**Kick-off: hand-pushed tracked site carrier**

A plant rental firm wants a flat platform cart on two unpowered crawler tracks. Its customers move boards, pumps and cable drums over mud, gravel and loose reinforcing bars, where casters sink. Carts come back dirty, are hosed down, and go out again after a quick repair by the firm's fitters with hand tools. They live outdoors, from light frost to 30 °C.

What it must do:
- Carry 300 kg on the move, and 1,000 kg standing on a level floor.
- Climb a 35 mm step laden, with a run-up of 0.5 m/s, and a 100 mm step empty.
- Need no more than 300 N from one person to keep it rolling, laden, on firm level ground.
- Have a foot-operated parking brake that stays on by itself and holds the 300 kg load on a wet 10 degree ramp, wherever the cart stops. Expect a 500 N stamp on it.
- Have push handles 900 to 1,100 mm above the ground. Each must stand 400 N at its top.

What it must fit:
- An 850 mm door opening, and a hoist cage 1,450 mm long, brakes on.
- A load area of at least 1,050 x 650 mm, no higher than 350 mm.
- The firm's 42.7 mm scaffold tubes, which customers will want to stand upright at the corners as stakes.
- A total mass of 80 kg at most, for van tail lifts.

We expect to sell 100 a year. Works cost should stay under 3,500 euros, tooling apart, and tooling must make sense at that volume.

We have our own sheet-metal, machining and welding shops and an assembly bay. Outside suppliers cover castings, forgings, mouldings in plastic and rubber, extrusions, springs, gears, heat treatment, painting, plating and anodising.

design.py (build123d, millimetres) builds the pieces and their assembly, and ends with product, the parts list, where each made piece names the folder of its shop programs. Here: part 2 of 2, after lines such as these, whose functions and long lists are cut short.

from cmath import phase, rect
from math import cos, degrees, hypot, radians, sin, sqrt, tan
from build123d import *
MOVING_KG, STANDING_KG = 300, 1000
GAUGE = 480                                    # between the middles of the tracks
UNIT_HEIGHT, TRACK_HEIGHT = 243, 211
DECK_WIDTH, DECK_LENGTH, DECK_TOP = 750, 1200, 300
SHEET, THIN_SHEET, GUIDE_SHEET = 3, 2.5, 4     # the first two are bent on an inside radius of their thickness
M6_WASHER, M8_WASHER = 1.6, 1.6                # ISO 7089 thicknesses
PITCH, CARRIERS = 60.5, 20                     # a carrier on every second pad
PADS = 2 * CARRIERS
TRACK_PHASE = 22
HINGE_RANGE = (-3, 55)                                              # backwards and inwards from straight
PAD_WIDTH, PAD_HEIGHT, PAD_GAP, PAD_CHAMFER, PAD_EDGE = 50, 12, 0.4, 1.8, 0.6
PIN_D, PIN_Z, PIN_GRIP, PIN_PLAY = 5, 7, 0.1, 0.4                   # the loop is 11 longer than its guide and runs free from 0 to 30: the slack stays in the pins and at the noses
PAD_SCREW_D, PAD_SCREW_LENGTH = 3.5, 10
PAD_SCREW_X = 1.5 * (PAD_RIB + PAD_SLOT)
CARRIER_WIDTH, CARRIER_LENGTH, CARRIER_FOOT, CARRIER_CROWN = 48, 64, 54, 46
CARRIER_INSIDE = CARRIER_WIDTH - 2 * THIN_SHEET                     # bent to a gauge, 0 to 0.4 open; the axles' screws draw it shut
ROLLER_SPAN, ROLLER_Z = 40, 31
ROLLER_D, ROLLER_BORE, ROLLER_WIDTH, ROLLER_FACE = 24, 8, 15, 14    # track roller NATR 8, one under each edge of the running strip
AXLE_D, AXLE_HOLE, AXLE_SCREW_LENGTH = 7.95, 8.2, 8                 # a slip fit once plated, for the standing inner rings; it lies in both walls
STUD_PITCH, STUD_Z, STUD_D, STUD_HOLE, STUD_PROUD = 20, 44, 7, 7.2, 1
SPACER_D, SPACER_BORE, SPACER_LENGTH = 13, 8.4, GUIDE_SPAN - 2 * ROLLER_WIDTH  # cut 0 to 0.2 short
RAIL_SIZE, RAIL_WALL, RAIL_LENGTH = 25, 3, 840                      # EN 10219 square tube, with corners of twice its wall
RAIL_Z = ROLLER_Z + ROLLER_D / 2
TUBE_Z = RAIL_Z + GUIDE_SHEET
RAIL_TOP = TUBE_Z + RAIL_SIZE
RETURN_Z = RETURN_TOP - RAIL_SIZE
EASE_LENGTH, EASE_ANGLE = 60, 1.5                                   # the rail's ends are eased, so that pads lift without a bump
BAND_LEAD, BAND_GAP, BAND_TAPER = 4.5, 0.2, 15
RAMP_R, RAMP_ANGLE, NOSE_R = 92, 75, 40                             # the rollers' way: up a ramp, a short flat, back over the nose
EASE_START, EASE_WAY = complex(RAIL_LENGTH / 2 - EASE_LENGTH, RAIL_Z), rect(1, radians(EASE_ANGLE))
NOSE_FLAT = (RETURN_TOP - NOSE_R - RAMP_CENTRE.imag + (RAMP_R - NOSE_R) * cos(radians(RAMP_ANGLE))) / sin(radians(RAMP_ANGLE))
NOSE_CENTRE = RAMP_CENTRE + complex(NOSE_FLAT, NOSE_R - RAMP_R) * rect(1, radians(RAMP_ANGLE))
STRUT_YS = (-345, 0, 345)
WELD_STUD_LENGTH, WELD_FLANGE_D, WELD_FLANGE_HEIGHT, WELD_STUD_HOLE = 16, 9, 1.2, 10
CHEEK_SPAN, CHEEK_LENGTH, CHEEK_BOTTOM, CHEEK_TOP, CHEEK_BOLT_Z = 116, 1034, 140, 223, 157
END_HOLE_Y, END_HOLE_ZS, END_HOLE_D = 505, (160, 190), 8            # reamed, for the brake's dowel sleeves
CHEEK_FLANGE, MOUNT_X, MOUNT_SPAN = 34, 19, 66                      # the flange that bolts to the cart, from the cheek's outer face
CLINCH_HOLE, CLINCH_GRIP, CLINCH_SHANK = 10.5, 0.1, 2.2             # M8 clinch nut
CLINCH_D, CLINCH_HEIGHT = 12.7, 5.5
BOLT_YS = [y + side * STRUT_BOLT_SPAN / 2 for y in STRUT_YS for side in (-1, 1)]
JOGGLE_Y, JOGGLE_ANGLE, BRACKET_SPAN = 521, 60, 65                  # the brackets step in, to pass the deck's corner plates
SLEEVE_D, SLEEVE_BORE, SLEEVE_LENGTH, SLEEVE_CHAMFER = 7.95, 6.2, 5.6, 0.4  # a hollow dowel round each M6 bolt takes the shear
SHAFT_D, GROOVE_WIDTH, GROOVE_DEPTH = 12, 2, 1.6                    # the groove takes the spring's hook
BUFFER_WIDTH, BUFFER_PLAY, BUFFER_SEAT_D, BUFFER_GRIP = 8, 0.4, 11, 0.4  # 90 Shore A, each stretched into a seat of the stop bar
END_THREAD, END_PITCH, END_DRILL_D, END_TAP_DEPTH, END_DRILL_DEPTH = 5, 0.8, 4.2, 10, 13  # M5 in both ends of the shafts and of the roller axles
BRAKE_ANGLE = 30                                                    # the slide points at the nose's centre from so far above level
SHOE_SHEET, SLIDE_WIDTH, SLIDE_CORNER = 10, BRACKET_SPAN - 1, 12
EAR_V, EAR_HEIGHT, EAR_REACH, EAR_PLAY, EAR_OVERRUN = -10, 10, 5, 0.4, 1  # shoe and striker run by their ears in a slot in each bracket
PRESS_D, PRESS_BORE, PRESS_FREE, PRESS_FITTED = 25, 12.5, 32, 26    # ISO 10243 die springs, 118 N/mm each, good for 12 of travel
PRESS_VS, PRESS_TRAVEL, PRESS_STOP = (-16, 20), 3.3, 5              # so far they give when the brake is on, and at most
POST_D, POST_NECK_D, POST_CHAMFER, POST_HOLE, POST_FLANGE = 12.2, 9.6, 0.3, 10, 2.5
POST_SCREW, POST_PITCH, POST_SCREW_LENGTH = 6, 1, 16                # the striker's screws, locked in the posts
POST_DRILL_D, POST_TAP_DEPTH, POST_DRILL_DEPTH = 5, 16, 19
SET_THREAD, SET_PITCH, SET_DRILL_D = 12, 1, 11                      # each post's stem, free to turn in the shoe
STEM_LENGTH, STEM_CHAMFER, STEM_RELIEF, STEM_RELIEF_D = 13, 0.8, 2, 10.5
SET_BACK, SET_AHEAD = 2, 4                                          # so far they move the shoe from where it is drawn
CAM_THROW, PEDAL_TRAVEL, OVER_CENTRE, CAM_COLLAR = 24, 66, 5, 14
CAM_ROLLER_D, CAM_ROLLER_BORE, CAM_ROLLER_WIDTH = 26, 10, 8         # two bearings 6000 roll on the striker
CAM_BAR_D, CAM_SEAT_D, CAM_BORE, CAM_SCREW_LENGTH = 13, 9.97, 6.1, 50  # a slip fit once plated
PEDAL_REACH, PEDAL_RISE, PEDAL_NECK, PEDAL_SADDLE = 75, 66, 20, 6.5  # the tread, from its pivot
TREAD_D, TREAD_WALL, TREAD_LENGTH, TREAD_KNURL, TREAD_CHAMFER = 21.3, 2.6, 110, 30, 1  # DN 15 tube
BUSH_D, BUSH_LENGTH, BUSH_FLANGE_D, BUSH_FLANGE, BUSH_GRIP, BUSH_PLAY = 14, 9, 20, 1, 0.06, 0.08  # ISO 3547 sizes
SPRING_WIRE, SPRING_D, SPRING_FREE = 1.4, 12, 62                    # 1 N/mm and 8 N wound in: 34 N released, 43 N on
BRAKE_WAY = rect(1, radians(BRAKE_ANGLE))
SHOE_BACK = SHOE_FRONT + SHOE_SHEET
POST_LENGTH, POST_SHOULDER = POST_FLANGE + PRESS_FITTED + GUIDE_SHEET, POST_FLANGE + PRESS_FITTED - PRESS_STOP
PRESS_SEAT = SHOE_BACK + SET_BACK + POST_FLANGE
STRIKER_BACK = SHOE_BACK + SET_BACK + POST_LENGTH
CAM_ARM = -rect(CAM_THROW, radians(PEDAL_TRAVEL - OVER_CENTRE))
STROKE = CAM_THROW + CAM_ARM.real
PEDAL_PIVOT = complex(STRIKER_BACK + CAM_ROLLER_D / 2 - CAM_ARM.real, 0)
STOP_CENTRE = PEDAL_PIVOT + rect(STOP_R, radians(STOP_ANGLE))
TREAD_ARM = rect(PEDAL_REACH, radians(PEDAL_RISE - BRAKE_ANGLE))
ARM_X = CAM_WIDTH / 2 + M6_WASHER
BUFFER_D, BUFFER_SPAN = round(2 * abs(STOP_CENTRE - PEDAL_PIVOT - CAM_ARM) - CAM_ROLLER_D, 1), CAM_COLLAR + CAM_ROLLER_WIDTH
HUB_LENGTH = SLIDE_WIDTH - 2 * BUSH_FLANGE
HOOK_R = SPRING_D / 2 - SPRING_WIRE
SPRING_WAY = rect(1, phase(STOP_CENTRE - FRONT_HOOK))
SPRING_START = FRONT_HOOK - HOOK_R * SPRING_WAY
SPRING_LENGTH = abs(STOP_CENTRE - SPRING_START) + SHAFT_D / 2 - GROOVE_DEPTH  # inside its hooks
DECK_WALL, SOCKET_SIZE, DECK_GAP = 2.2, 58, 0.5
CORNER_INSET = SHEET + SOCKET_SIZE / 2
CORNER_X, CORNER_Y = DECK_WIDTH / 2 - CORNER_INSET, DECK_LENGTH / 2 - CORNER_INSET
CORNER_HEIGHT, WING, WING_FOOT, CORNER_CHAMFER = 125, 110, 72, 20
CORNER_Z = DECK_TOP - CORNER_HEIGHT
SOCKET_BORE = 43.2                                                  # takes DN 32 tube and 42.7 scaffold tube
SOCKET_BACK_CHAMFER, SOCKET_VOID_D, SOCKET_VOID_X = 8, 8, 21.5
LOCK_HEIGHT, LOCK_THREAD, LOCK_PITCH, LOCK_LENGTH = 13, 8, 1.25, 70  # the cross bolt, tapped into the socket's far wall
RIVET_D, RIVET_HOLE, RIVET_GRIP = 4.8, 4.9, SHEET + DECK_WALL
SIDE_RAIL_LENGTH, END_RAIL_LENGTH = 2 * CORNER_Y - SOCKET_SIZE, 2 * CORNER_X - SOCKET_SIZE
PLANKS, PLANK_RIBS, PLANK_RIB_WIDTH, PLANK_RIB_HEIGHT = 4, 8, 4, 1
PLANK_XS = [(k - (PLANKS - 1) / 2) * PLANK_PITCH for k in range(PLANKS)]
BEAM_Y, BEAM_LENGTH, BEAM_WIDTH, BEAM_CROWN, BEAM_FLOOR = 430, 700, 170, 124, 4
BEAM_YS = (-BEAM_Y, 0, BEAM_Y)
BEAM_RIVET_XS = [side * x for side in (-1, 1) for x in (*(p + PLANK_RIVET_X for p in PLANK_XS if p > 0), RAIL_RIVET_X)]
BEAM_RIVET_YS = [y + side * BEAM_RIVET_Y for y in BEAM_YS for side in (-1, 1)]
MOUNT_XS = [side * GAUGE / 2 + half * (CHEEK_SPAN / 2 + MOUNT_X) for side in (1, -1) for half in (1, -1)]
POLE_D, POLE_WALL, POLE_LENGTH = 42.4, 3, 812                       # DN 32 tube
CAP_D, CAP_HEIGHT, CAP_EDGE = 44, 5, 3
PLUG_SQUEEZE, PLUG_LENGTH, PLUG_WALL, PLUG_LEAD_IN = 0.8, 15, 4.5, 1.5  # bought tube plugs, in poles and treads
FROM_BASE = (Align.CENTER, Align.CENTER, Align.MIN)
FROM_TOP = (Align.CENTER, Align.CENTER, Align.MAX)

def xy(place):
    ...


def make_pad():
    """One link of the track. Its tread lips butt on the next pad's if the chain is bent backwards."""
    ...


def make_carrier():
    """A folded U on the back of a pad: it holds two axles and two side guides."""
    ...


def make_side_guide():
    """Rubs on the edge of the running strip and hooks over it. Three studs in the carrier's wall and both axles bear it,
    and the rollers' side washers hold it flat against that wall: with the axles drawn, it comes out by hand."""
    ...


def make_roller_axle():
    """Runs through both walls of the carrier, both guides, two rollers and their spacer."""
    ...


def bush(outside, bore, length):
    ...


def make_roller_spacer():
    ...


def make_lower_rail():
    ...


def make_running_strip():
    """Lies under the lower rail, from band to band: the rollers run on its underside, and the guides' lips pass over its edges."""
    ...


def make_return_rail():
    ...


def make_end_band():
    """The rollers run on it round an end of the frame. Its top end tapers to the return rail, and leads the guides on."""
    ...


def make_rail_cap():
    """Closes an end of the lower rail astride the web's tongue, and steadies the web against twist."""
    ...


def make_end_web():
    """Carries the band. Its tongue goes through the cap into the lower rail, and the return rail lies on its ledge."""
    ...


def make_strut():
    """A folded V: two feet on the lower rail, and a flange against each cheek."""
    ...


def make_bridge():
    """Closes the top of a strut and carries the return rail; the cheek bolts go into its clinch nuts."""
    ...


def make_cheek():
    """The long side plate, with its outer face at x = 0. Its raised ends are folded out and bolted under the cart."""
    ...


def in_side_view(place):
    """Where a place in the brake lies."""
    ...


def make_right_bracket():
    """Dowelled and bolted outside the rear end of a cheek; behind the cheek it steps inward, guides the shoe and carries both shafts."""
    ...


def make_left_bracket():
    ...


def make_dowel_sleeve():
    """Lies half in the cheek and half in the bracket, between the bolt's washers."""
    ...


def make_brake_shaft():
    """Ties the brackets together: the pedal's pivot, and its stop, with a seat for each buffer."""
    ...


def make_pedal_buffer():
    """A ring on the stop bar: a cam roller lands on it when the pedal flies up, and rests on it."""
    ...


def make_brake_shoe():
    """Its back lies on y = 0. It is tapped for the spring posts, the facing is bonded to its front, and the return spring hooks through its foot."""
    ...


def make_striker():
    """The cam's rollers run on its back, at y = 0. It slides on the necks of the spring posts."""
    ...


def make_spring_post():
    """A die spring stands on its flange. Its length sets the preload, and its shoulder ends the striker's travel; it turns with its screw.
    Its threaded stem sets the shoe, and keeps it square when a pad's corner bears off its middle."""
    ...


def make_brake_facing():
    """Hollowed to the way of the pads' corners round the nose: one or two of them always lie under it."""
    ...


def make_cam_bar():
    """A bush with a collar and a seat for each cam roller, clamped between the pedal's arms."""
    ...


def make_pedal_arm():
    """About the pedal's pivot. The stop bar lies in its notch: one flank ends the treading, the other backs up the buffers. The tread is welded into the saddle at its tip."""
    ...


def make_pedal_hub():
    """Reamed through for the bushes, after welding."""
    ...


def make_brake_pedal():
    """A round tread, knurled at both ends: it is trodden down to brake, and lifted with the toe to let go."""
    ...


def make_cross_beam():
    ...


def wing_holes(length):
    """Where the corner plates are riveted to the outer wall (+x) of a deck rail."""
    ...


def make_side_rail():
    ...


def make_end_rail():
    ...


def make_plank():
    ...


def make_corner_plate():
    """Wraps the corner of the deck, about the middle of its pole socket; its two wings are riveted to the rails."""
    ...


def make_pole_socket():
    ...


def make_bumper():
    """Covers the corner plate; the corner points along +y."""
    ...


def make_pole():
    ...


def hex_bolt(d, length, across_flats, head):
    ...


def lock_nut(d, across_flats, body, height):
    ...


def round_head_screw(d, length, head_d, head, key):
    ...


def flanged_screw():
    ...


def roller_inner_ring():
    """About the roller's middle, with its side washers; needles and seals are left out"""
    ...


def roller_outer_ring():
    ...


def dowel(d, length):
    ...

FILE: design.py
def flanged_stud():
    with BuildPart() as stud:
        Cylinder(WELD_FLANGE_D / 2, WELD_FLANGE_HEIGHT, align=FROM_BASE)
        Cylinder(4, WELD_STUD_LENGTH, align=FROM_BASE)
    return stud.part


def clinch_nut(d, outside, height, shank_d, shank):
    with BuildPart() as nut:
        Cylinder(outside / 2, height, align=FROM_BASE)
        Cylinder(shank_d / 2, shank, align=FROM_TOP)
        Hole(d / 2)
    return nut.part


def flanged_bush():
    with BuildPart() as bearing:
        Cylinder(BUSH_FLANGE_D / 2, BUSH_FLANGE, align=FROM_BASE)
        Cylinder((BUSH_D + BUSH_GRIP) / 2, BUSH_LENGTH - BUSH_FLANGE, align=FROM_TOP)
        Hole((SHAFT_D + BUSH_PLAY) / 2)
    return bearing.part


def extension_spring():
    """As fitted, from inside one hook to inside the other. Its coils are a plain tube"""
    middle, reach = (SPRING_D - SPRING_WIRE) / 2, 2 * HOOK_R + 3
    with BuildPart() as spring:
        with Locations((0, 0, reach)):
            add(bush(SPRING_D + 0.2, 2 * HOOK_R - 0.2, SPRING_LENGTH - 2 * reach))
        for end, way in ((0, 1), (SPRING_LENGTH, -1)):
            with BuildLine(Plane.YZ) as hook:
                centre = end + way * HOOK_R
                Line((middle, end + way * (reach + 1)), (middle, centre))
                ThreePointArc((middle, centre), (0, centre - way * middle), (-middle, centre))
            with BuildSketch(Plane.XY.offset(end + way * (reach + 1))), Locations((0, middle)):
                Circle(SPRING_WIRE / 2)
            sweep(path=hook.wire())
    return spring.part


def tube_plug(head_d, bore):
    shank = (bore + PLUG_SQUEEZE) / 2
    with BuildPart() as cap:
        Cylinder(head_d / 2, CAP_HEIGHT, align=FROM_BASE)
        fillet(cap.edges().sort_by(Axis.Z)[-1], CAP_EDGE)
        Cylinder(shank, PLUG_LENGTH, align=FROM_TOP)
        chamfer(cap.edges().sort_by(Axis.Z)[0], PLUG_LEAD_IN)
        Cylinder(shank - PLUG_WALL, PLUG_LENGTH, align=FROM_TOP, mode=Mode.SUBTRACT)
    return cap.part


def blind_rivet():
    """As set: the head on z = 0, the bulb behind the grip."""
    with BuildPart() as rivet:
        with BuildSketch(Plane.XZ):
            Polygon((1.4, -RIVET_GRIP - 3.5), (RIVET_D / 2, -RIVET_GRIP - 3.5), (3.4, -RIVET_GRIP - 1.5), (3.4, -RIVET_GRIP), (RIVET_D / 2, -RIVET_GRIP),
                    (RIVET_D / 2, 0), (4.75, 0), (4.75, 0.4), (3, 1.3), (1.4, 1.5), align=None)
        revolve(axis=Axis.Z)
    return rivet.part


# ---------------------------------------------------------------- how the track lies on its frame
def root(function, low, high):
    """Where a rising function is zero."""
    for _ in range(30):
        middle = (low + high) / 2
        low, high = (middle, high) if function(middle) < 0 else (low, middle)
    return middle


def roller_centre(run, slack):
    """A roller's centre, so far along its way from the middle of the lower rail. The slack hangs out at both ends."""
    roller, ease, turn = ROLLER_D / 2, radians(EASE_ANGLE), radians(RAMP_ANGLE)
    ramp, nose = RAMP_R + roller, NOSE_R + roller
    legs = [(EASE_START.real + slack, 0), (roller * ease, roller), (EASE_LENGTH + BAND_LEAD, 0), (ramp * (turn - ease), ramp), (NOSE_FLAT, 0),
            (nose * (radians(180) - turn), nose), (NOSE_CENTRE.real + slack, 0)]
    run %= 2 * sum(length for length, _ in legs)
    place, way = complex(0, ROLLER_Z), 1
    for length, radius in legs + legs[::-1]:
        step = min(run, length)
        if radius:
            swing = rect(1, step / radius)
            place, way = place + 1j * way * radius * (1 - swing), way * swing
        else:
            place += way * step
        run -= step
        if run <= 0:
            break
    return place


def carrier_pins(run, slack):
    """Both hinge pins of the carrier whose first roller is there."""
    first = roller_centre(run, slack)
    second = roller_centre(root(lambda r: abs(roller_centre(r, slack) - first) - ROLLER_SPAN, run + ROLLER_SPAN - 1, run + ROLLER_SPAN + 3), slack)
    way = (second - first) / abs(second - first)
    return [(first + second) / 2 + way * complex(end * PITCH / 2, PIN_Z - ROLLER_Z) for end in (-1, 1)]


def chain_pins(y, slack):
    """The pins of a chain laid once round the frame, from a carrier at y on the ground run."""
    run = y - ROLLER_SPAN / 2
    pins = carrier_pins(run, slack)
    for _ in range(CARRIERS):
        run = root(lambda r: abs(carrier_pins(r, slack)[0] - pins[-1]) - PITCH, run + 1.2 * PITCH, run + 2.1 * PITCH)
        pins += carrier_pins(run, slack)
    return pins[:PADS + 1]


def track_pins(y):
    """The pins of the closed track; pad k lies between pins k and k + 1. Each millimetre of slack takes four of chain."""
    slack = 0
    for _ in range(3):
        pins = chain_pins(y, slack)
        slack += (pins[-1] - pins[0]).real / 4
    return chain_pins(y, slack)


def pad_angles(pins):
    return [degrees(phase(b - a)) for a, b in zip(pins, pins[1:])]


def side_view(x, place, angle=0):
    """At a place of the side view, turned about x."""
    return Location((x, place.real, place.imag), (angle, 0, 0))


def across(x, y, z, way=1):
    """With its own z along x, or against it."""
    return Location((x, y, z), (0, way * 90, 0))


if __name__ == "__main__":
    SIDES = {"right": 1, "left": -1}
    HALVES = (1, -1)
    units = [Pos(side * GAUGE / 2, 0, 0) for side in SIDES.values()]
    turned = [Rot(0, 0, 0), Rot(0, 0, 180)]
    upside_down = Rot(180, 0, 0)

    starts = {side: side * TRACK_PHASE - 4 * PITCH for side in SIDES.values()}  # links are counted from a carrier near the front of the ground run
    pins = {side: track_pins(y) for side, y in starts.items()}
    pads = [side_view(side * GAUGE / 2, (a + b) / 2, angle) * Pos(0, 0, -PIN_Z) for side, p in pins.items() for a, b, angle in zip(p, p[1:], pad_angles(p))]
    carriers = pads[::2]
    carrier_sides = [carrier * turn for carrier in carriers for turn in turned]
    axles = [carrier * across(0, half * ROLLER_SPAN / 2, ROLLER_Z) for carrier in carriers for half in HALVES]
    axle_ends = [axle * way for axle in axles for way in (Location(), upside_down)]
    rollers = [end * Pos(0, 0, (SPACER_LENGTH + ROLLER_WIDTH) / 2) for end in axle_ends]
    unit_sides = [unit * turn for unit in units for turn in turned]
    studs = [unit * Pos(0, y, RAIL_TOP) for unit in units for y in BOLT_YS]
    cheek_bolts = [unit * across(half * CHEEK_SPAN / 2, y, CHEEK_BOLT_Z, half) for unit in units for half in HALVES for y in BOLT_YS]
    bracket_bolts = [unit * across(half * (CHEEK_SPAN / 2 + SHEET), END_HOLE_Y, z, half) for unit in units for half in HALVES for z in END_HOLE_ZS]
    brakes = [unit * side_view(0, NOSE_CENTRE, BRAKE_ANGLE) for unit in units]
    shafts = [brake * side_view(0, centre) for brake in brakes for centre in (PEDAL_PIVOT, STOP_CENTRE)]
    pivots, shoes = shafts[::2], [brake * Pos(0, SHOE_BACK, 0) for brake in brakes]
    posts = [shoe * side_view(0, complex(SET_BACK, v), -90) for shoe in shoes for v in PRESS_VS]
    cams = [pivot * side_view(0, CAM_ARM) for pivot in pivots]
    cam_rollers = [cam * across(half * CAM_COLLAR / 2, 0, 0, half) for cam in cams for half in HALVES]
    mounts = [Pos(x, end * BEAM_Y + half * MOUNT_SPAN / 2, CHEEK_TOP) for x in MOUNT_XS for end in HALVES for half in HALVES]
    corners = [Location((x * CORNER_X, y * CORNER_Y, CORNER_Z), (0, 0, 90 * k)) for k, (x, y) in enumerate(((1, 1), (-1, 1), (-1, -1), (1, -1)))]
    diagonals = [corner * Rot(0, 0, -45) for corner in corners]
    lock_face, lock_back = (2 * CORNER_INSET - CORNER_CHAMFER) / sqrt(2), (SOCKET_SIZE - SOCKET_BACK_CHAMFER) / sqrt(2)
    locks = [diagonal * Location((0, lock_face, LOCK_HEIGHT), (-90, 0, 0)) for diagonal in diagonals]
    side_rails = [turn * Pos(CORNER_X, 0, UNIT_HEIGHT) for turn in turned]
    end_rails = [turn * Rot(0, 0, 90) * Pos(CORNER_Y, 0, UNIT_HEIGHT) for turn in turned]
    wing_rivets = [rail * across(x + SHEET, y, z) for rails, length in ((side_rails, SIDE_RAIL_LENGTH), (end_rails, END_RAIL_LENGTH)) for rail in rails for x, y, z in wing_holes(length)]
    beam_rivets = [Pos(x, y, UNIT_HEIGHT - SHEET) * upside_down for y in BEAM_RIVET_YS for x in BEAM_RIVET_XS]

    pad, carrier, side_guide, axle, spacer = make_pad(), make_carrier(), make_side_guide(), make_roller_axle(), make_roller_spacer()
    lower_rail, strip, return_rail, band, web = make_lower_rail(), make_running_strip(), make_return_rail(), make_end_band(), make_end_web()
    rail_cap, strut, bridge, cheek = make_rail_cap(), make_strut(), make_bridge(), make_cheek()
    right_bracket, left_bracket, sleeve, shaft = make_right_bracket(), make_left_bracket(), make_dowel_sleeve(), make_brake_shaft()
    shoe, facing, post, striker = make_brake_shoe(), make_brake_facing(), make_spring_post(), make_striker()
    pedal, arm, hub, cam_bar, buffer = make_brake_pedal(), make_pedal_arm(), make_pedal_hub(), make_cam_bar(), make_pedal_buffer()
    beam, side_rail, end_rail, plank = make_cross_beam(), make_side_rail(), make_end_rail(), make_plank()
    corner_plate, socket, bumper, pole = make_corner_plate(), make_pole_socket(), make_bumper(), make_pole()
    cap, tread_plug = tube_plug(CAP_D, POLE_D - 2 * POLE_WALL), tube_plug(TREAD_D, TREAD_D - 2 * TREAD_WALL)
    hinge_pin, inner_ring, outer_ring = dowel(PIN_D, PAD_WIDTH), roller_inner_ring(), roller_outer_ring()
    cam_inner_ring, cam_outer_ring = bush(15.1, CAM_ROLLER_BORE, CAM_ROLLER_WIDTH), bush(CAM_ROLLER_D, 15.6, CAM_ROLLER_WIDTH)
    pad_screw, m5_screw, lock_bolt = round_head_screw(PAD_SCREW_D, PAD_SCREW_LENGTH, 6.6, 2.9, 2), round_head_screw(5, 10, 9.5, 2.75, 3), round_head_screw(LOCK_THREAD, LOCK_LENGTH, 14, 4.4, 5)
    m8_bolt, m6_bolt, m8_nut, m6_nut = hex_bolt(8, 16, 13, 5.3), hex_bolt(6, 20, 10, 4), lock_nut(8, 13, 6.8, 9.2), lock_nut(6, 10, 5.2, 7)
    axle_screw, cam_screw, set_screw = flanged_screw(), round_head_screw(6, CAM_SCREW_LENGTH, 10.5, 3.3, 4), round_head_screw(POST_SCREW, POST_SCREW_LENGTH, 10.5, 3.3, 4)
    clinch, washer, m6_washer = clinch_nut(8, CLINCH_D, CLINCH_HEIGHT, CLINCH_HOLE + CLINCH_GRIP, CLINCH_SHANK), bush(16, 8.4, M8_WASHER), bush(12, 6.4, M6_WASHER)
    weld_stud, rivet, pivot_bush, spring, die_spring = flanged_stud(), blind_rivet(), flanged_bush(), extension_spring(), bush(PRESS_D, PRESS_BORE, PRESS_FITTED)

    assembly = Compound(children=[
        *[unit * Pos(0, 0, TUBE_Z) * lower_rail for unit in units],  # Lower rail
        *[unit * Pos(0, 0, RAIL_Z) * strip for unit in units],  # Running strip
        *[side * Pos(0, RAIL_LENGTH / 2, TUBE_Z) * rail_cap for side in unit_sides],  # Rail cap
        *[side * Pos(0, RAIL_LENGTH / 2, 0) * web for side in unit_sides],  # End web
        *[side * Pos(0, RAIL_LENGTH / 2, 0) * band for side in unit_sides],  # End band
        *[place * weld_stud for place in studs],  # Weld stud
        *[unit * Pos(0, y, RAIL_TOP) * strut for unit in units for y in STRUT_YS],  # Strut
        *[place * Pos(0, 0, SHEET) * washer for place in studs],  # Strut washer
        *[place * Pos(0, 0, SHEET + M8_WASHER) * m8_nut for place in studs],  # Strut nut
        *[unit * Pos(0, 0, RETURN_Z) * return_rail for unit in units],  # Return rail
        *[unit * Pos(0, y, RETURN_Z) * bridge for unit in units for y in STRUT_YS],  # Bridge
        *[place * Pos(0, 0, -2 * SHEET - THIN_SHEET) * upside_down * clinch for place in cheek_bolts],  # Bridge nut
        *[side * Pos(CHEEK_SPAN / 2, 0, 0) * cheek for side in unit_sides],  # Cheek
        *[place * m8_bolt for place in cheek_bolts],  # Cheek bolt
        *[place * pad for place in pads],  # Pad
        *[place * across(-PAD_WIDTH / 2, -PITCH / 2, PIN_Z) * hinge_pin for place in pads],  # Hinge pin
        *[place * carrier for place in carriers],  # Carrier
        *[side * Pos(PAD_SCREW_X, 0, PAD_HEIGHT + THIN_SHEET) * pad_screw for side in carrier_sides],  # Pad screw
        *[side * Location(Plane.YZ) * Pos(0, STUD_Z, CARRIER_INSIDE / 2) * side_guide for side in carrier_sides],  # Side guide
        *[place * Pos(0, 0, -CARRIER_WIDTH / 2) * axle for place in axles],  # Roller axle
        *[place * inner_ring for place in rollers],  # Roller inner ring
        *[place * outer_ring for place in rollers],  # Roller
        *[place * Pos(0, 0, -SPACER_LENGTH / 2) * spacer for place in axles],  # Roller spacer
        *[place * Pos(0, 0, CARRIER_WIDTH / 2) * axle_screw for place in axle_ends],  # Axle screw
        *[unit * Pos(0, END_HOLE_Y, 0) * right_bracket for unit in units],  # Right bracket
        *[unit * Pos(0, END_HOLE_Y, 0) * left_bracket for unit in units],  # Left bracket
        *[place * Pos(0, 0, SLEEVE_LENGTH / 2 - SHEET) * upside_down * sleeve for place in bracket_bolts],  # Dowel sleeve
        *[place * Pos(0, 0, z) * m6_washer for z in (0, -2 * SHEET - M6_WASHER) for place in bracket_bolts],  # Bracket washer
        *[place * Pos(0, 0, M6_WASHER) * m6_bolt for place in bracket_bolts],  # Bracket bolt
        *[place * Pos(0, 0, -2 * SHEET - M6_WASHER) * upside_down * m6_nut for place in bracket_bolts],  # Bracket nut
        *[place * across(-BRACKET_SPAN / 2, 0, 0) * shaft for place in shafts],  # Brake shaft
        *[place * across(half * (BRACKET_SPAN / 2 + SHEET), 0, 0, half) * m5_screw for place in shafts for half in HALVES],  # Shaft screw
        *[place * across((half * BUFFER_SPAN - BUFFER_WIDTH) / 2, 0, 0) * buffer for place in shafts[1::2] for half in HALVES],  # Pedal buffer
        *[place * shoe for place in shoes],  # Brake shoe
        *[place * Pos(0, -SHOE_SHEET, 0) * facing for place in shoes],  # Brake facing
        *[place * post for place in posts],  # Spring post
        *[place * Pos(0, 0, POST_FLANGE) * die_spring for place in posts],  # Die spring
        *[place * Pos(0, SET_BACK + POST_LENGTH, 0) * striker for place in shoes],  # Striker
        *[place * Pos(0, 0, POST_LENGTH) * m6_washer for place in posts],  # Striker washer
        *[place * Pos(0, 0, POST_LENGTH + M6_WASHER) * set_screw for place in posts],  # Striker screw
        *[place * across(-HUB_LENGTH / 2, 0, 0) * hub for place in pivots],  # Pedal hub
        *[place * across(half * HUB_LENGTH / 2, 0, 0, half) * pivot_bush for place in pivots for half in HALVES],  # Pedal bush
        *[place * Pos(half * (ARM_X + GUIDE_SHEET / 2), 0, 0) * arm for place in pivots for half in HALVES],  # Pedal arm
        *[place * across(-TREAD_LENGTH / 2, *xy(TREAD_ARM)) * pedal for place in pivots],  # Brake pedal
        *[place * across(half * TREAD_LENGTH / 2, *xy(TREAD_ARM), half) * tread_plug for place in pivots for half in HALVES],  # Tread plug
        *[place * across(0, 0, 0) * cam_bar for place in cams],  # Cam bar
        *[place * cam_inner_ring for place in cam_rollers],  # Cam roller inner ring
        *[place * cam_outer_ring for place in cam_rollers],  # Cam roller
        *[place * Pos(0, 0, CAM_ROLLER_WIDTH) * m6_washer for place in cam_rollers],  # Cam washer
        *[place * across(ARM_X + GUIDE_SHEET, 0, 0) * cam_screw for place in cams],  # Cam screw
        *[place * across(-ARM_X - GUIDE_SHEET, 0, 0, -1) * m6_nut for place in cams],  # Cam nut
        *[place * side_view(0, SPRING_START, degrees(phase(SPRING_WAY)) - 90) * Rot(0, 0, 180) * spring for place in brakes],  # Brake spring
        *[Pos(0, y, CHEEK_TOP) * beam for y in BEAM_YS],  # Cross beam
        *[place * Pos(0, 0, BEAM_FLOOR) * clinch for place in mounts],  # Beam nut
        *[place * Pos(0, 0, -SHEET) * upside_down * m8_bolt for place in mounts],  # Mounting bolt
        *[place * side_rail for place in side_rails],  # Side rail
        *[place * end_rail for place in end_rails],  # End rail
        *[turned[x < 0] * Pos(abs(x), 0, UNIT_HEIGHT) * plank for x in PLANK_XS],  # Plank
        *[place * rivet for place in beam_rivets],  # Beam rivet
        *[place * corner_plate for place in corners],  # Corner plate
        *[place * socket for place in corners],  # Pole socket
        *[place * rivet for place in wing_rivets],  # Corner rivet
        *[place * bumper for place in diagonals],  # Bumper
        *[place * washer for place in locks],  # Lock washer
        *[place * Pos(0, 0, M8_WASHER) * lock_bolt for place in locks],  # Lock bolt
        *[place * pole for place in diagonals[:2]],  # Pole
        *[place * Pos(0, 0, POLE_LENGTH) * cap for place in corners[:2]],  # Pole cap
    ])

    # ------------------------------------------------------------ pieces
    OLIVE, PALE_OLIVE, ALUMINIUM = "#8a8760 zinc steel", "#a6ab94 zinc steel", "#e6e6e8 anodised aluminium"
    made = {
        ("wear steel 450 HB", OLIVE): ["Running strip", "End band", "Striker"],
        ("structural steel S355", OLIVE): ["Lower rail", "End web"],
        ("alloy steel 42CrMo4", OLIVE): ["Roller axle", "Brake shaft", "Spring post"],
        ("mild steel S235", OLIVE): ["Rail cap", "Return rail", "Bridge", "Carrier", "Roller spacer", "Brake shoe", "Brake pedal", "Pedal arm", "Pedal hub"],
        ("mild steel S235", PALE_OLIVE): ["Strut", "Cheek", "Right bracket", "Left bracket"],
        ("free-cutting steel 11SMnPb30", OLIVE): ["Cam bar", "Dowel sleeve"],
        ("acetal (POM)", "#f4f0e8 plastic"): ["Pad", "Side guide"],
        ("rubber NBR", "black rubber"): ["Brake facing"],
        ("rubber PU", "black rubber"): ["Pedal buffer"],
        ("aluminium 6063-T6", ALUMINIUM): ["Cross beam", "Side rail", "End rail", "Plank", "Pole socket", "Pole"],
        ("aluminium 5052-H32", ALUMINIUM): ["Corner plate"],
        ("rubber EPDM", "#a9a9ae rubber"): ["Bumper"],
    }
    pieces = {name: {"folder": name.lower().replace(" ", "_"), "material": material, "finish": finish} for (material, finish), names in made.items() for name in names}

    def thread(male, d, pitch, start, end):
        return {"male": male, "d": d, "pitch": pitch, "from": [0, 0, start], "to": [0, 0, end]}

    for name, length in (("Brake shaft", BRACKET_SPAN), ("Roller axle", CARRIER_WIDTH)):
        pieces[name]["threads"] = [thread(False, END_THREAD, END_PITCH, 0, END_TAP_DEPTH), thread(False, END_THREAD, END_PITCH, length, length - END_TAP_DEPTH)]
    pieces["Spring post"]["threads"] = [thread(True, SET_THREAD, SET_PITCH, -STEM_LENGTH, -STEM_RELIEF), thread(False, POST_SCREW, POST_PITCH, POST_LENGTH, POST_LENGTH - POST_TAP_DEPTH)]
    pieces["Pole socket"]["threads"] = [{"male": False, "d": LOCK_THREAD, "pitch": LOCK_PITCH, **{end: [-r / sqrt(2), -r / sqrt(2), LOCK_HEIGHT] for end, r in (("from", SOCKET_BORE / 2), ("to", lock_back))}}]
    pieces["Brake shoe"]["threads"] = [{"male": False, "d": SET_THREAD, "pitch": SET_PITCH, "from": [0, 0, v], "to": [0, -SHOE_SHEET, v]} for v in PRESS_VS]

    # Screws in tapped holes and clinch nuts go in with medium thread locker (the striker's with strong locker; the posts' stems are greased); the other nuts have a nylon ring.
    standard = {
        f"TAPPING {PAD_SCREW_D}x{PAD_SCREW_LENGTH}": ["Pad screw"],
        f"ISO7380 M6x{CAM_SCREW_LENGTH}": ["Cam screw"], "ISO4017 M8x16": ["Cheek bolt", "Mounting bolt"], "ISO7040 M8": ["Strut nut"],
        "ISO7380 M5x10": ["Shaft screw"], f"ISO7380 M{POST_SCREW}x{POST_SCREW_LENGTH}": ["Striker screw"],
        "ISO4017 M6x20": ["Bracket bolt"], "ISO7040 M6": ["Bracket nut", "Cam nut"], "ISO7089 M6": ["Bracket washer", "Cam washer", "Striker washer"],
        f"ISO7380 M8x{LOCK_LENGTH}": ["Lock bolt"], "ISO7089 M8": ["Strut washer", "Lock washer"],
    }
    pieces |= {name: {"bought": part, "finish": "zinc steel"} for part, names in standard.items() for name in names}
    pieces |= {name: {"bought": "BEARING 6000"} for name in ("Cam roller inner ring", "Cam roller")}  # 2RS; drawn as two plain rings
    for name, grams in (("Roller inner ring", 13), ("Roller", 25)):
        pieces[name] = {"bought": f"yoke track roller NATR8-X-PP {ROLLER_BORE}x{ROLLER_D}x{ROLLER_WIDTH}, needle bearing, sealed, static rating 6.1 kN", "material": "bearing steel 100Cr6",
                        "finish": "steel", "grams": grams}
    pieces["Axle screw"] = {"bought": f"ISO 7380-2 flanged button head screw M{END_THREAD}x{AXLE_SCREW_LENGTH}", "material": "steel", "finish": "zinc steel", "grams": 2.5,
                            "threads": [thread(True, END_THREAD, END_PITCH, -AXLE_SCREW_LENGTH, 0)]}
    pieces["Die spring"] = {"bought": f"ISO 10243 die spring {PRESS_D}x{PRESS_FREE}, medium load, 118 N/mm, free length {PRESS_FREE}", "material": "spring steel", "finish": "#2a5a9c paint", "grams": 36}
    pieces["Brake spring"] = {"bought": f"DIN 2097 extension spring {SPRING_WIRE}x{SPRING_D}, 1 N/mm, free length {SPRING_FREE} inside the hooks", "material": "stainless spring steel 301",
                              "finish": "stainless steel", "grams": 10}
    pieces["Pedal bush"] = {"bought": f"dry-running flanged bush {SHAFT_D}x{BUSH_D}x{BUSH_LENGTH}", "material": "acetal (POM)", "finish": "dark grey plastic", "grams": 1}
    pieces["Pole cap"] = {"bought": f"plug for round tube {POLE_D}x{POLE_WALL}", "material": "TPE", "finish": "#77777b rubber", "grams": 14}
    pieces["Tread plug"] = {"bought": f"plug for round tube {TREAD_D}x{TREAD_WALL}", "material": "TPE", "finish": "black rubber", "grams": 4}
    # Three grooves swell the pin's middle third to 5.2, which bites into the pad's tongue; it is drawn plain
    pieces["Hinge pin"] = {"bought": "ISO 8742 grooved pin 5x50", "material": "stainless steel 303", "finish": "stainless steel", "grams": 7.7}
    pieces["Weld stud"] = {"bought": "ISO 13918 PS weld stud M8x16", "material": "mild steel S235", "finish": "zinc steel", "grams": 6, "threads": [thread(True, 8, 1.25, WELD_STUD_LENGTH, 2)]}
    for name in ("Bridge nut", "Beam nut"):  # the sheet flows into the undercut of a serrated shank; drawn as a plain press fit
        pieces[name] = {"bought": "self-clinching nut M8", "material": "steel", "finish": "zinc steel", "grams": 4, "threads": [thread(False, 8, 1.25, CLINCH_HEIGHT, -CLINCH_SHANK)]}
    for name in ("Beam rivet", "Corner rivet"):
        pieces[name] = {"bought": "ISO 15977 blind rivet 4.8x10", "material": "aluminium", "finish": "aluminium", "grams": 1, "set": True}

    def copy(name, index):
        return f"{name}-{index + 1}"

    def share(name, index, count):
        """The copies of a piece that belong to one of several like groups."""
        return [copy(name, index * count + k) for k in range(count)]

    def point(x, place):
        return [x, place.real, place.imag]

    # ------------------------------------------------------------ bodies and joints
    X = [1, 0, 0]
    bodies, joints, loops, stops, followers, springs, joins = {}, [], [], [], [], [], []
    for u, (name, side) in enumerate(SIDES.items()):
        x = side * GAUGE / 2
        links = [f"{name} link {k + 1}" for k in range(PADS)]
        carried = {"on": links[0], "moves": "frame", "axis": [0, -1, 0]} if side > 0 else {"on": "frame", "moves": links[0], "axis": [0, 1, 0]}
        flat = EASE_START.real - ROLLER_SPAN / 2
        joints.append({"name": f"{name} track", "type": "slide", **carried, "at": point(x, pins[side][0]), "range": [-flat - starts[side], flat - starts[side]], "limp": True})
        for k, link in enumerate(links):
            n = u * PADS + k
            bodies[link] = [copy("Pad", n), copy("Hinge pin", n)]
            joins.append([copy("Hinge pin", n), copy("Pad", n), "press"])
            if k:
                joints.append({"name": f"{name} hinge {k}", "type": "hinge", "on": links[k - 1], "moves": link, "at": point(x, pins[side][k]), "axis": X, "limp": True,
                               "range": [limit - (pad_angles(pins[side])[k] - pad_angles(pins[side])[k - 1] + 180) % 360 + 180 for limit in HINGE_RANGE]})
        loops.append({"between": [links[-1], links[0]], "at": point(x, pins[side][0]), "axis": X})
        for k in range(CARRIERS):
            c = u * CARRIERS + k
            bodies[links[2 * k]] += [copy("Carrier", c), *(one for piece in ("Pad screw", "Side guide", "Roller axle", "Roller spacer") for one in share(piece, c, 2)),
                                     *share("Roller inner ring", c, 4), *share("Axle screw", c, 4)]
            for r in range(4 * c, 4 * c + 4):
                roller = f"{name} roller {r % (4 * CARRIERS) + 1}"
                bodies[roller] = [copy("Roller", r)]
                joints.append({"name": roller, "type": "hinge", "on": links[2 * k], "moves": roller, "at": list(rollers[r].position), "axis": X})

        brake, pusher, slider = f"{name} brake", f"{name} striker", f"{name} shoe"
        outward, stop_bar = point(0, BRAKE_WAY), copy("Brake shaft", 2 * u + 1)
        ears = point(x, in_side_view(complex(PRESS_SEAT + PRESS_FITTED / 2, EAR_V)))
        bodies[brake] = [*(copy(piece, u) for piece in ("Brake pedal", "Pedal hub", "Cam bar", "Cam screw", "Cam nut")),
                         *(one for piece in ("Pedal arm", "Pedal bush", "Tread plug", "Cam roller inner ring", "Cam washer") for one in share(piece, u, 2))]
        bodies[pusher] = [copy("Striker", u)]
        bodies[slider] = [copy("Brake shoe", u), copy("Brake facing", u), *(one for piece in ("Spring post", "Striker washer", "Striker screw") for one in share(piece, u, 2))]
        joints += [{"name": brake, "type": "hinge", "on": "frame", "moves": brake, "at": point(x, in_side_view(PEDAL_PIVOT)), "axis": [-1, 0, 0], "range": [0, PEDAL_TRAVEL]},
                   {"name": pusher, "type": "slide", "on": "frame", "moves": pusher, "at": ears, "axis": outward, "range": [-STROKE - EAR_OVERRUN, EAR_OVERRUN]},
                   {"name": slider, "type": "slide", "on": pusher, "moves": slider, "at": point(x, in_side_view(complex(STRIKER_BACK, sum(PRESS_VS) / 2))), "axis": outward,
                    "range": [0, PRESS_STOP], "after": {brake: PEDAL_TRAVEL}}]
        stops += [{"joint": brake, "at": at, "between": [copy(piece, 2 * u), stop]} for at, piece, stop in ((0, "Cam roller", copy("Pedal buffer", 2 * u)), (PEDAL_TRAVEL, "Pedal arm", stop_bar))]
        stops += [{"joint": slider, "at": at, "between": [copy(piece, 2 * u), copy("Striker", u)]} for at, piece in ((0, "Striker washer"), (PRESS_STOP, "Spring post"))]
        followers.append({"joint": pusher, "between": [copy("Striker", u), copy("Cam roller", 2 * u)], "toward": 1})
        springs.append({"copy": copy("Brake spring", u), "from": [slider, point(x, in_side_view(SPRING_START))], "to": ["frame", point(x, in_side_view(SPRING_START + SPRING_LENGTH * SPRING_WAY))]})
        joins.append([copy("Brake facing", u), copy("Brake shoe", u), "glue"])
        for k, v in enumerate(PRESS_VS):
            n, roller = 2 * u + k, f"{name} cam roller {k + 1}"
            bodies[roller] = [copy("Cam roller", n)]
            joints.append({"name": roller, "type": "hinge", "on": brake, "moves": roller, "at": list((cam_rollers[n] * Pos(0, 0, CAM_ROLLER_WIDTH / 2)).position), "axis": X})
            springs.append({"copy": copy("Die spring", n), "from": [slider, point(x, in_side_view(complex(PRESS_SEAT, v)))], "to": [pusher, point(x, in_side_view(complex(PRESS_SEAT + PRESS_FITTED, v)))]})
            joins += [[copy("Pedal arm", n), copy("Pedal hub", u), "weld"], [copy("Pedal arm", n), copy("Brake pedal", u), "weld"],
                      [copy("Pedal bush", n), copy("Pedal hub", u), "press"], [copy("Tread plug", n), copy("Brake pedal", u), "press"], [copy("Pedal buffer", n), stop_bar, "press"]]

        # MIG fillets and butts, ground flush where rollers and lips run. Strip and bands are preheated, and stitched in the flares of the tube's corners; the studs are arc stud welded
        joins.append([copy("Running strip", u), copy("Lower rail", u), "weld"])
        for e in (2 * u, 2 * u + 1):
            joins += [[copy("Rail cap", e), copy("Lower rail", u), "weld"], [copy("End web", e), copy("Rail cap", e), "weld"], [copy("End web", e), copy("Lower rail", u), "weld"],
                      *([copy("End band", e), other, "weld"] for other in (copy("End web", e), copy("Lower rail", u), copy("Running strip", u)))]
        joins += [[stud, copy("Lower rail", u), "weld"] for stud in share("Weld stud", u, 6)]
        for k in range(3):
            joins.append([copy("Bridge", 3 * u + k), copy("Return rail", u), "weld"])
            joins += [[copy("Bridge nut", 12 * u + 6 * half + 2 * k + end), copy("Bridge", 3 * u + k), "press"] for half in (0, 1) for end in (0, 1)]
    counts = {"Lower rail": 2, "Running strip": 2, "Rail cap": 4, "End web": 4, "End band": 4, "Weld stud": 12, "Strut": 6, "Strut washer": 12, "Strut nut": 12, "Return rail": 2, "Bridge": 6, "Bridge nut": 24, "Cheek": 4, "Cheek bolt": 24,
              "Right bracket": 2, "Left bracket": 2, "Dowel sleeve": 8, "Bracket washer": 16, "Bracket bolt": 8, "Bracket nut": 8, "Brake shaft": 4, "Shaft screw": 8, "Pedal buffer": 4, "Brake spring": 2, "Die spring": 4,
              "Cross beam": 3, "Beam nut": 16, "Mounting bolt": 16, "Side rail": 2, "End rail": 2, "Plank": PLANKS, "Beam rivet": len(beam_rivets), "Corner plate": 4,
              "Pole socket": 4, "Corner rivet": len(wing_rivets), "Bumper": 4, "Lock washer": 4, "Lock bolt": 4, "Pole": 2, "Pole cap": 2}
    bodies["frame"] = [name for piece, count in counts.items() for name in share(piece, 0, count)]
    joins += [[copy("Beam nut", n), copy("Cross beam", 2 if place.position.Y > 0 else 0), "press"] for n, place in enumerate(mounts)]
    for k, (side_k, end_k) in enumerate(((0, 0), (1, 0), (1, 1), (0, 1))):  # TIG on top, outside and underneath, ground flush outside: the welds take the push on the poles
        joins += [[copy("Pole socket", k), copy("Side rail", side_k), "weld"], [copy("Pole socket", k), copy("End rail", end_k), "weld"], [copy("Bumper", k), copy("Corner plate", k), "glue"]]
    joins += [[copy("Pole cap", k), copy("Pole", k), "press"] for k in range(2)]

    # ------------------------------------------------------------ order of assembly
    def put(copies, way=None, travel=None):
        return {"put": copies if isinstance(copies, list) else [copies]} | ({"from": list(way), "travel": travel} if way else {})

    def along(place, way=(0, 0, 1)):
        """A direction of a placed piece."""
        return tuple((place * Pos(way)).position - place.position)

    def one_by_one(name, places, indices, travel, way=(0, 0, 1)):
        return [put(copy(name, n), along(places[n], way), travel) for n in indices]

    UP, DOWN, BACK, AHEAD, RIGHT, LEFT = (0, 0, 1), (0, 0, -1), (0, 1, 0), (0, -1, 0), (1, 0, 0), (-1, 0, 0)

    def carrier_link(c):
        """The guides are plugged in and the pad is screwed on; rollers and spacers go in from the ends, and an axle is pushed through each row."""
        steps = [put(copy("Carrier", c)), *one_by_one("Side guide", carrier_sides, (2 * c, 2 * c + 1), 15, LEFT),
                 put(copy("Pad", 2 * c), along(carriers[c], DOWN), 20), put(share("Pad screw", c, 2), along(carriers[c]), 50)]
        for a in (2 * c, 2 * c + 1):
            end = along(carrier_sides[a], BACK)
            steps += [put([copy("Roller inner ring", r), copy("Roller", r)], end, 30) for r in (2 * a, 2 * a + 1)]
            steps += [put(copy("Roller spacer", a), end, 30), put(copy("Roller axle", a), RIGHT, 55)]
        steps += [put(share("Axle screw", c, 4)[k::2], (half, 0, 0), 12) for k, half in enumerate(HALVES)]
        return {"group": f"carrier link {c + 1}", "steps": steps}

    def half_track(first, count):
        """On the bench, link after link is slid onto the last one's knuckles and pinned."""
        steps = []
        for n in range(first, first + count):
            link = copy("Pad", n) if n % 2 else f"@carrier link {n // 2 + 1}"
            steps += [] if n % 2 else [carrier_link(n // 2)]
            steps += [{"put": [link], "path": [along(pads[n], (0, 8, -1)), along(pads[n], (0, 0, -60))]}, put(copy("Hinge pin", n), RIGHT, 55)] if n > first else [put(link)]
        return steps

    def track(u):
        """The two halves are threaded onto the bands from the return rail, one round each nose, and two pins close the loop."""
        first, half = u * PADS, PADS // 2
        return [{"group": f"rear chain {u + 1}", "steps": half_track(first, half)}, put(f"@rear chain {u + 1}") | {"in_place": "threaded"},
                {"group": f"front chain {u + 1}", "steps": half_track(first + half, half)}, put(f"@front chain {u + 1}") | {"in_place": "threaded"},
                put([copy("Hinge pin", first), copy("Hinge pin", first + half)], RIGHT, 55)]

    def both_sides(name, first, count, travel, out=1):
        return [put([copy(name, first + k * count + n) for n in range(count)], (half * out, 0, 0), travel) for k, half in enumerate(HALVES)]

    def brake_steps(u):
        """The posts are turned right into the shoe, and the screws draw the striker down on the die springs; once the locker has set, the posts are backed out."""
        shaft_screws = share("Shaft screw", u, 4)
        front, back = along(shoes[u], AHEAD), along(shoes[u], BACK)
        shoe_steps = [put(copy("Brake shoe", u)), put(share("Spring post", u, 2), back, 15), put(share("Die spring", u, 2), back, 35), put(copy("Striker", u), back, 10),
                      put(share("Striker washer", u, 2), back, 10), put(share("Striker screw", u, 2), back, 20), put(copy("Brake facing", u), front, 20)]
        stop_steps = [put(copy("Brake shaft", 2 * u + 1)), *both_sides("Pedal buffer", 2 * u, 1, 30)]
        cam_steps = [put(copy("Cam bar", u)), *[put([copy("Cam roller inner ring", 2 * u + k), copy("Cam roller", 2 * u + k)], (half, 0, 0), 15) for k, half in enumerate(HALVES)],
                     *both_sides("Cam washer", 2 * u, 1, 5)]
        pedal_steps = [put(copy("Pedal hub", u)), *both_sides("Pedal arm", 2 * u, 1, 20), put(copy("Brake pedal", u), along(pivots[u], point(0, TREAD_ARM / PEDAL_REACH)), 20),
                       *both_sides("Pedal bush", 2 * u, 1, 15), *both_sides("Tread plug", 2 * u, 1, 20),
                       {"group": f"cam {u + 1}", "steps": cam_steps}, put(f"@cam {u + 1}", along(pivots[u], point(0, CAM_ARM / CAM_THROW)), 40),
                       put(copy("Cam screw", u), RIGHT, 55), put(copy("Cam nut", u), LEFT, 15)]
        return [put(copy("Left bracket", u)), put(copy("Brake shaft", 2 * u), RIGHT, 20),
                {"group": f"stop bar {u + 1}", "steps": stop_steps}, put(f"@stop bar {u + 1}", RIGHT, 20), put(shaft_screws[1::2], LEFT, 15),
                {"group": f"pedal {u + 1}", "steps": pedal_steps}, put(f"@pedal {u + 1}", RIGHT, 90), {"group": f"shoe {u + 1}", "steps": shoe_steps},
                put(f"@shoe {u + 1}") | {"path": [along(shoes[u], (0, -6, 0)), (90, 0, 0)]},
                put(copy("Right bracket", u), RIGHT, 20), put(shaft_screws[0::2], RIGHT, 15), put(copy("Brake spring", u), along(shoes[u], DOWN), 30)]

    def crawler(u):
        ends = [(2 * u, BACK), (2 * u + 1, AHEAD)]
        return {"group": f"crawler {u + 1}", "steps": [
            put(copy("Lower rail", u)), put(copy("Running strip", u), DOWN, 20), *[put(copy(name, e), way, 120) for name in ("Rail cap", "End web", "End band") for e, way in ends],
            put(share("Weld stud", u, 6), UP, 20), put(share("Strut", u, 3), UP, 120), put(share("Strut washer", u, 6), UP, 20), put(share("Strut nut", u, 6), UP, 20),
            {"group": f"return rail {u + 1}", "steps": [put(copy("Return rail", u)), put(share("Bridge", u, 3), DOWN, 40), *both_sides("Bridge nut", 12 * u, 6, 15, -1)]},
            put(f"@return rail {u + 1}", UP, 40), *track(u),
            *both_sides("Cheek", 2 * u, 1, 20), *both_sides("Cheek bolt", 12 * u, 6, 25),
            {"group": f"brake {u + 1}", "steps": brake_steps(u)}, put(f"@brake {u + 1}", BACK, 120),
            *both_sides("Dowel sleeve", 4 * u, 2, 10), *both_sides("Bracket washer", 4 * u, 2, 5), *both_sides("Bracket bolt", 4 * u, 2, 25),
            *both_sides("Bracket washer", 8 + 4 * u, 2, 14, -1), *both_sides("Bracket nut", 4 * u, 2, 12, -1)]}

    frame_steps = [put(share("Side rail", 0, 2)), put(share("Pole socket", 0, 2), BACK, 30), put(share("Pole socket", 1, 2), AHEAD, 30), put(share("End rail", 0, 2), UP, 70)]
    deck_steps = [
        put(share("Cross beam", 0, 3)), put(share("Beam nut", 0, len(mounts)), UP, 25), put(share("Plank", 0, PLANKS), UP, 20),
        {"group": "deck frame", "steps": frame_steps}, put("@deck frame", UP, 140), put(share("Beam rivet", 0, len(beam_rivets)), DOWN, 30),
        *one_by_one("Corner plate", diagonals, range(4), 100, BACK),
        *[put(share("Corner rivet", k, 8), along(rail, RIGHT), 20) for k, rail in enumerate(side_rails + end_rails)],
        *one_by_one("Bumper", diagonals, range(4), 50, BACK), put(share("Pole", 0, 2), UP, 140), put(share("Pole cap", 0, 2), UP, 25),
        *one_by_one("Lock washer", locks, range(4), 20), *one_by_one("Lock bolt", locks, range(4), 90)]
    order = [crawler(0), put("@crawler 1"), {"group": "deck", "steps": deck_steps}, put("@deck", UP, 100), put(share("Mounting bolt", 0, 8), DOWN, 25),
             crawler(1), put("@crawler 2", DOWN, 100), put(share("Mounting bolt", 1, 8), DOWN, 25)]

    # ------------------------------------------------------------ the show
    def track_pose(name, travel):
        side = SIDES[name]
        turns = [(now - drawn + 180) % 360 - 180 for now, drawn in zip(pad_angles(track_pins(starts[side] + travel)), pad_angles(pins[side]))]
        hinges = {f"{name} hinge {k}": round((turns[k] - turns[k - 1] + 180) % 360 - 180, 4) for k in range(1, PADS) if k not in (11, 31)}
        spin = round(degrees(2 * travel / ROLLER_D))
        return {f"{name} track": travel} | hinges | {f"{name} roller {k + 1}": spin for k in range(4 * CARRIERS)}

    def brake_pose(angle):
        travel = CAM_ARM * (rect(1, radians(-angle)) - 1)
        spin, give = round(angle + degrees(2 * travel.imag / CAM_ROLLER_D)), round(max(PRESS_TRAVEL - STROKE - travel.real, 0), 1)
        return {f"{name} {joint}": value for name in SIDES for joint, value in (("brake", angle), ("shoe", give), ("cam roller 1", spin), ("cam roller 2", spin))}

    PUSH, PUSH_STEPS, PUSH_SECONDS = 6 * PITCH, 33, 4
    travels = [PUSH * (k + 1) / PUSH_STEPS for k in range(PUSH_STEPS)]
    show = [{"move": track_pose("right", travel) | track_pose("left", travel), "seconds": PUSH_SECONDS / PUSH_STEPS, "steady": True} for travel in travels]
    show += [{"move": brake_pose(share_of_travel * PEDAL_TRAVEL), "seconds": 0.5} for share_of_travel in (0.5, 1, 0.5, 0)]

    # The carrier is pushed by hand: it has no motor, supply, board or cable.
    product = {
        "name": f"Tracked carrier: unpowered crawler units under a site cart, {MOVING_KG} kg moving and {STANDING_KG} kg standing",
        "yearly": 100,
        "pieces": pieces, "bodies": bodies, "joins": joins, "joints": joints, "loops": loops, "stops": stops, "followers": followers, "springs": springs,
        "order": order, "show": show,
        "tools": [{"on": "Plank-2", "at": [0, 0, DECK_TOP], "payload_kg": MOVING_KG}],
        "carries": [{"on": share("Plank", 0, PLANKS), "newtons": round(9.81 * STANDING_KG)}],  # at rest, on a level floor
        "spec": {"grams": 65000,
                 "loads": [{"on": "Pole-1", "newtons": 400, "way": list(AHEAD), "at": [CORNER_X, CORNER_Y, CORNER_Z + POLE_LENGTH]}, {"joint": "right brake", "newtons": 500}]},
    }
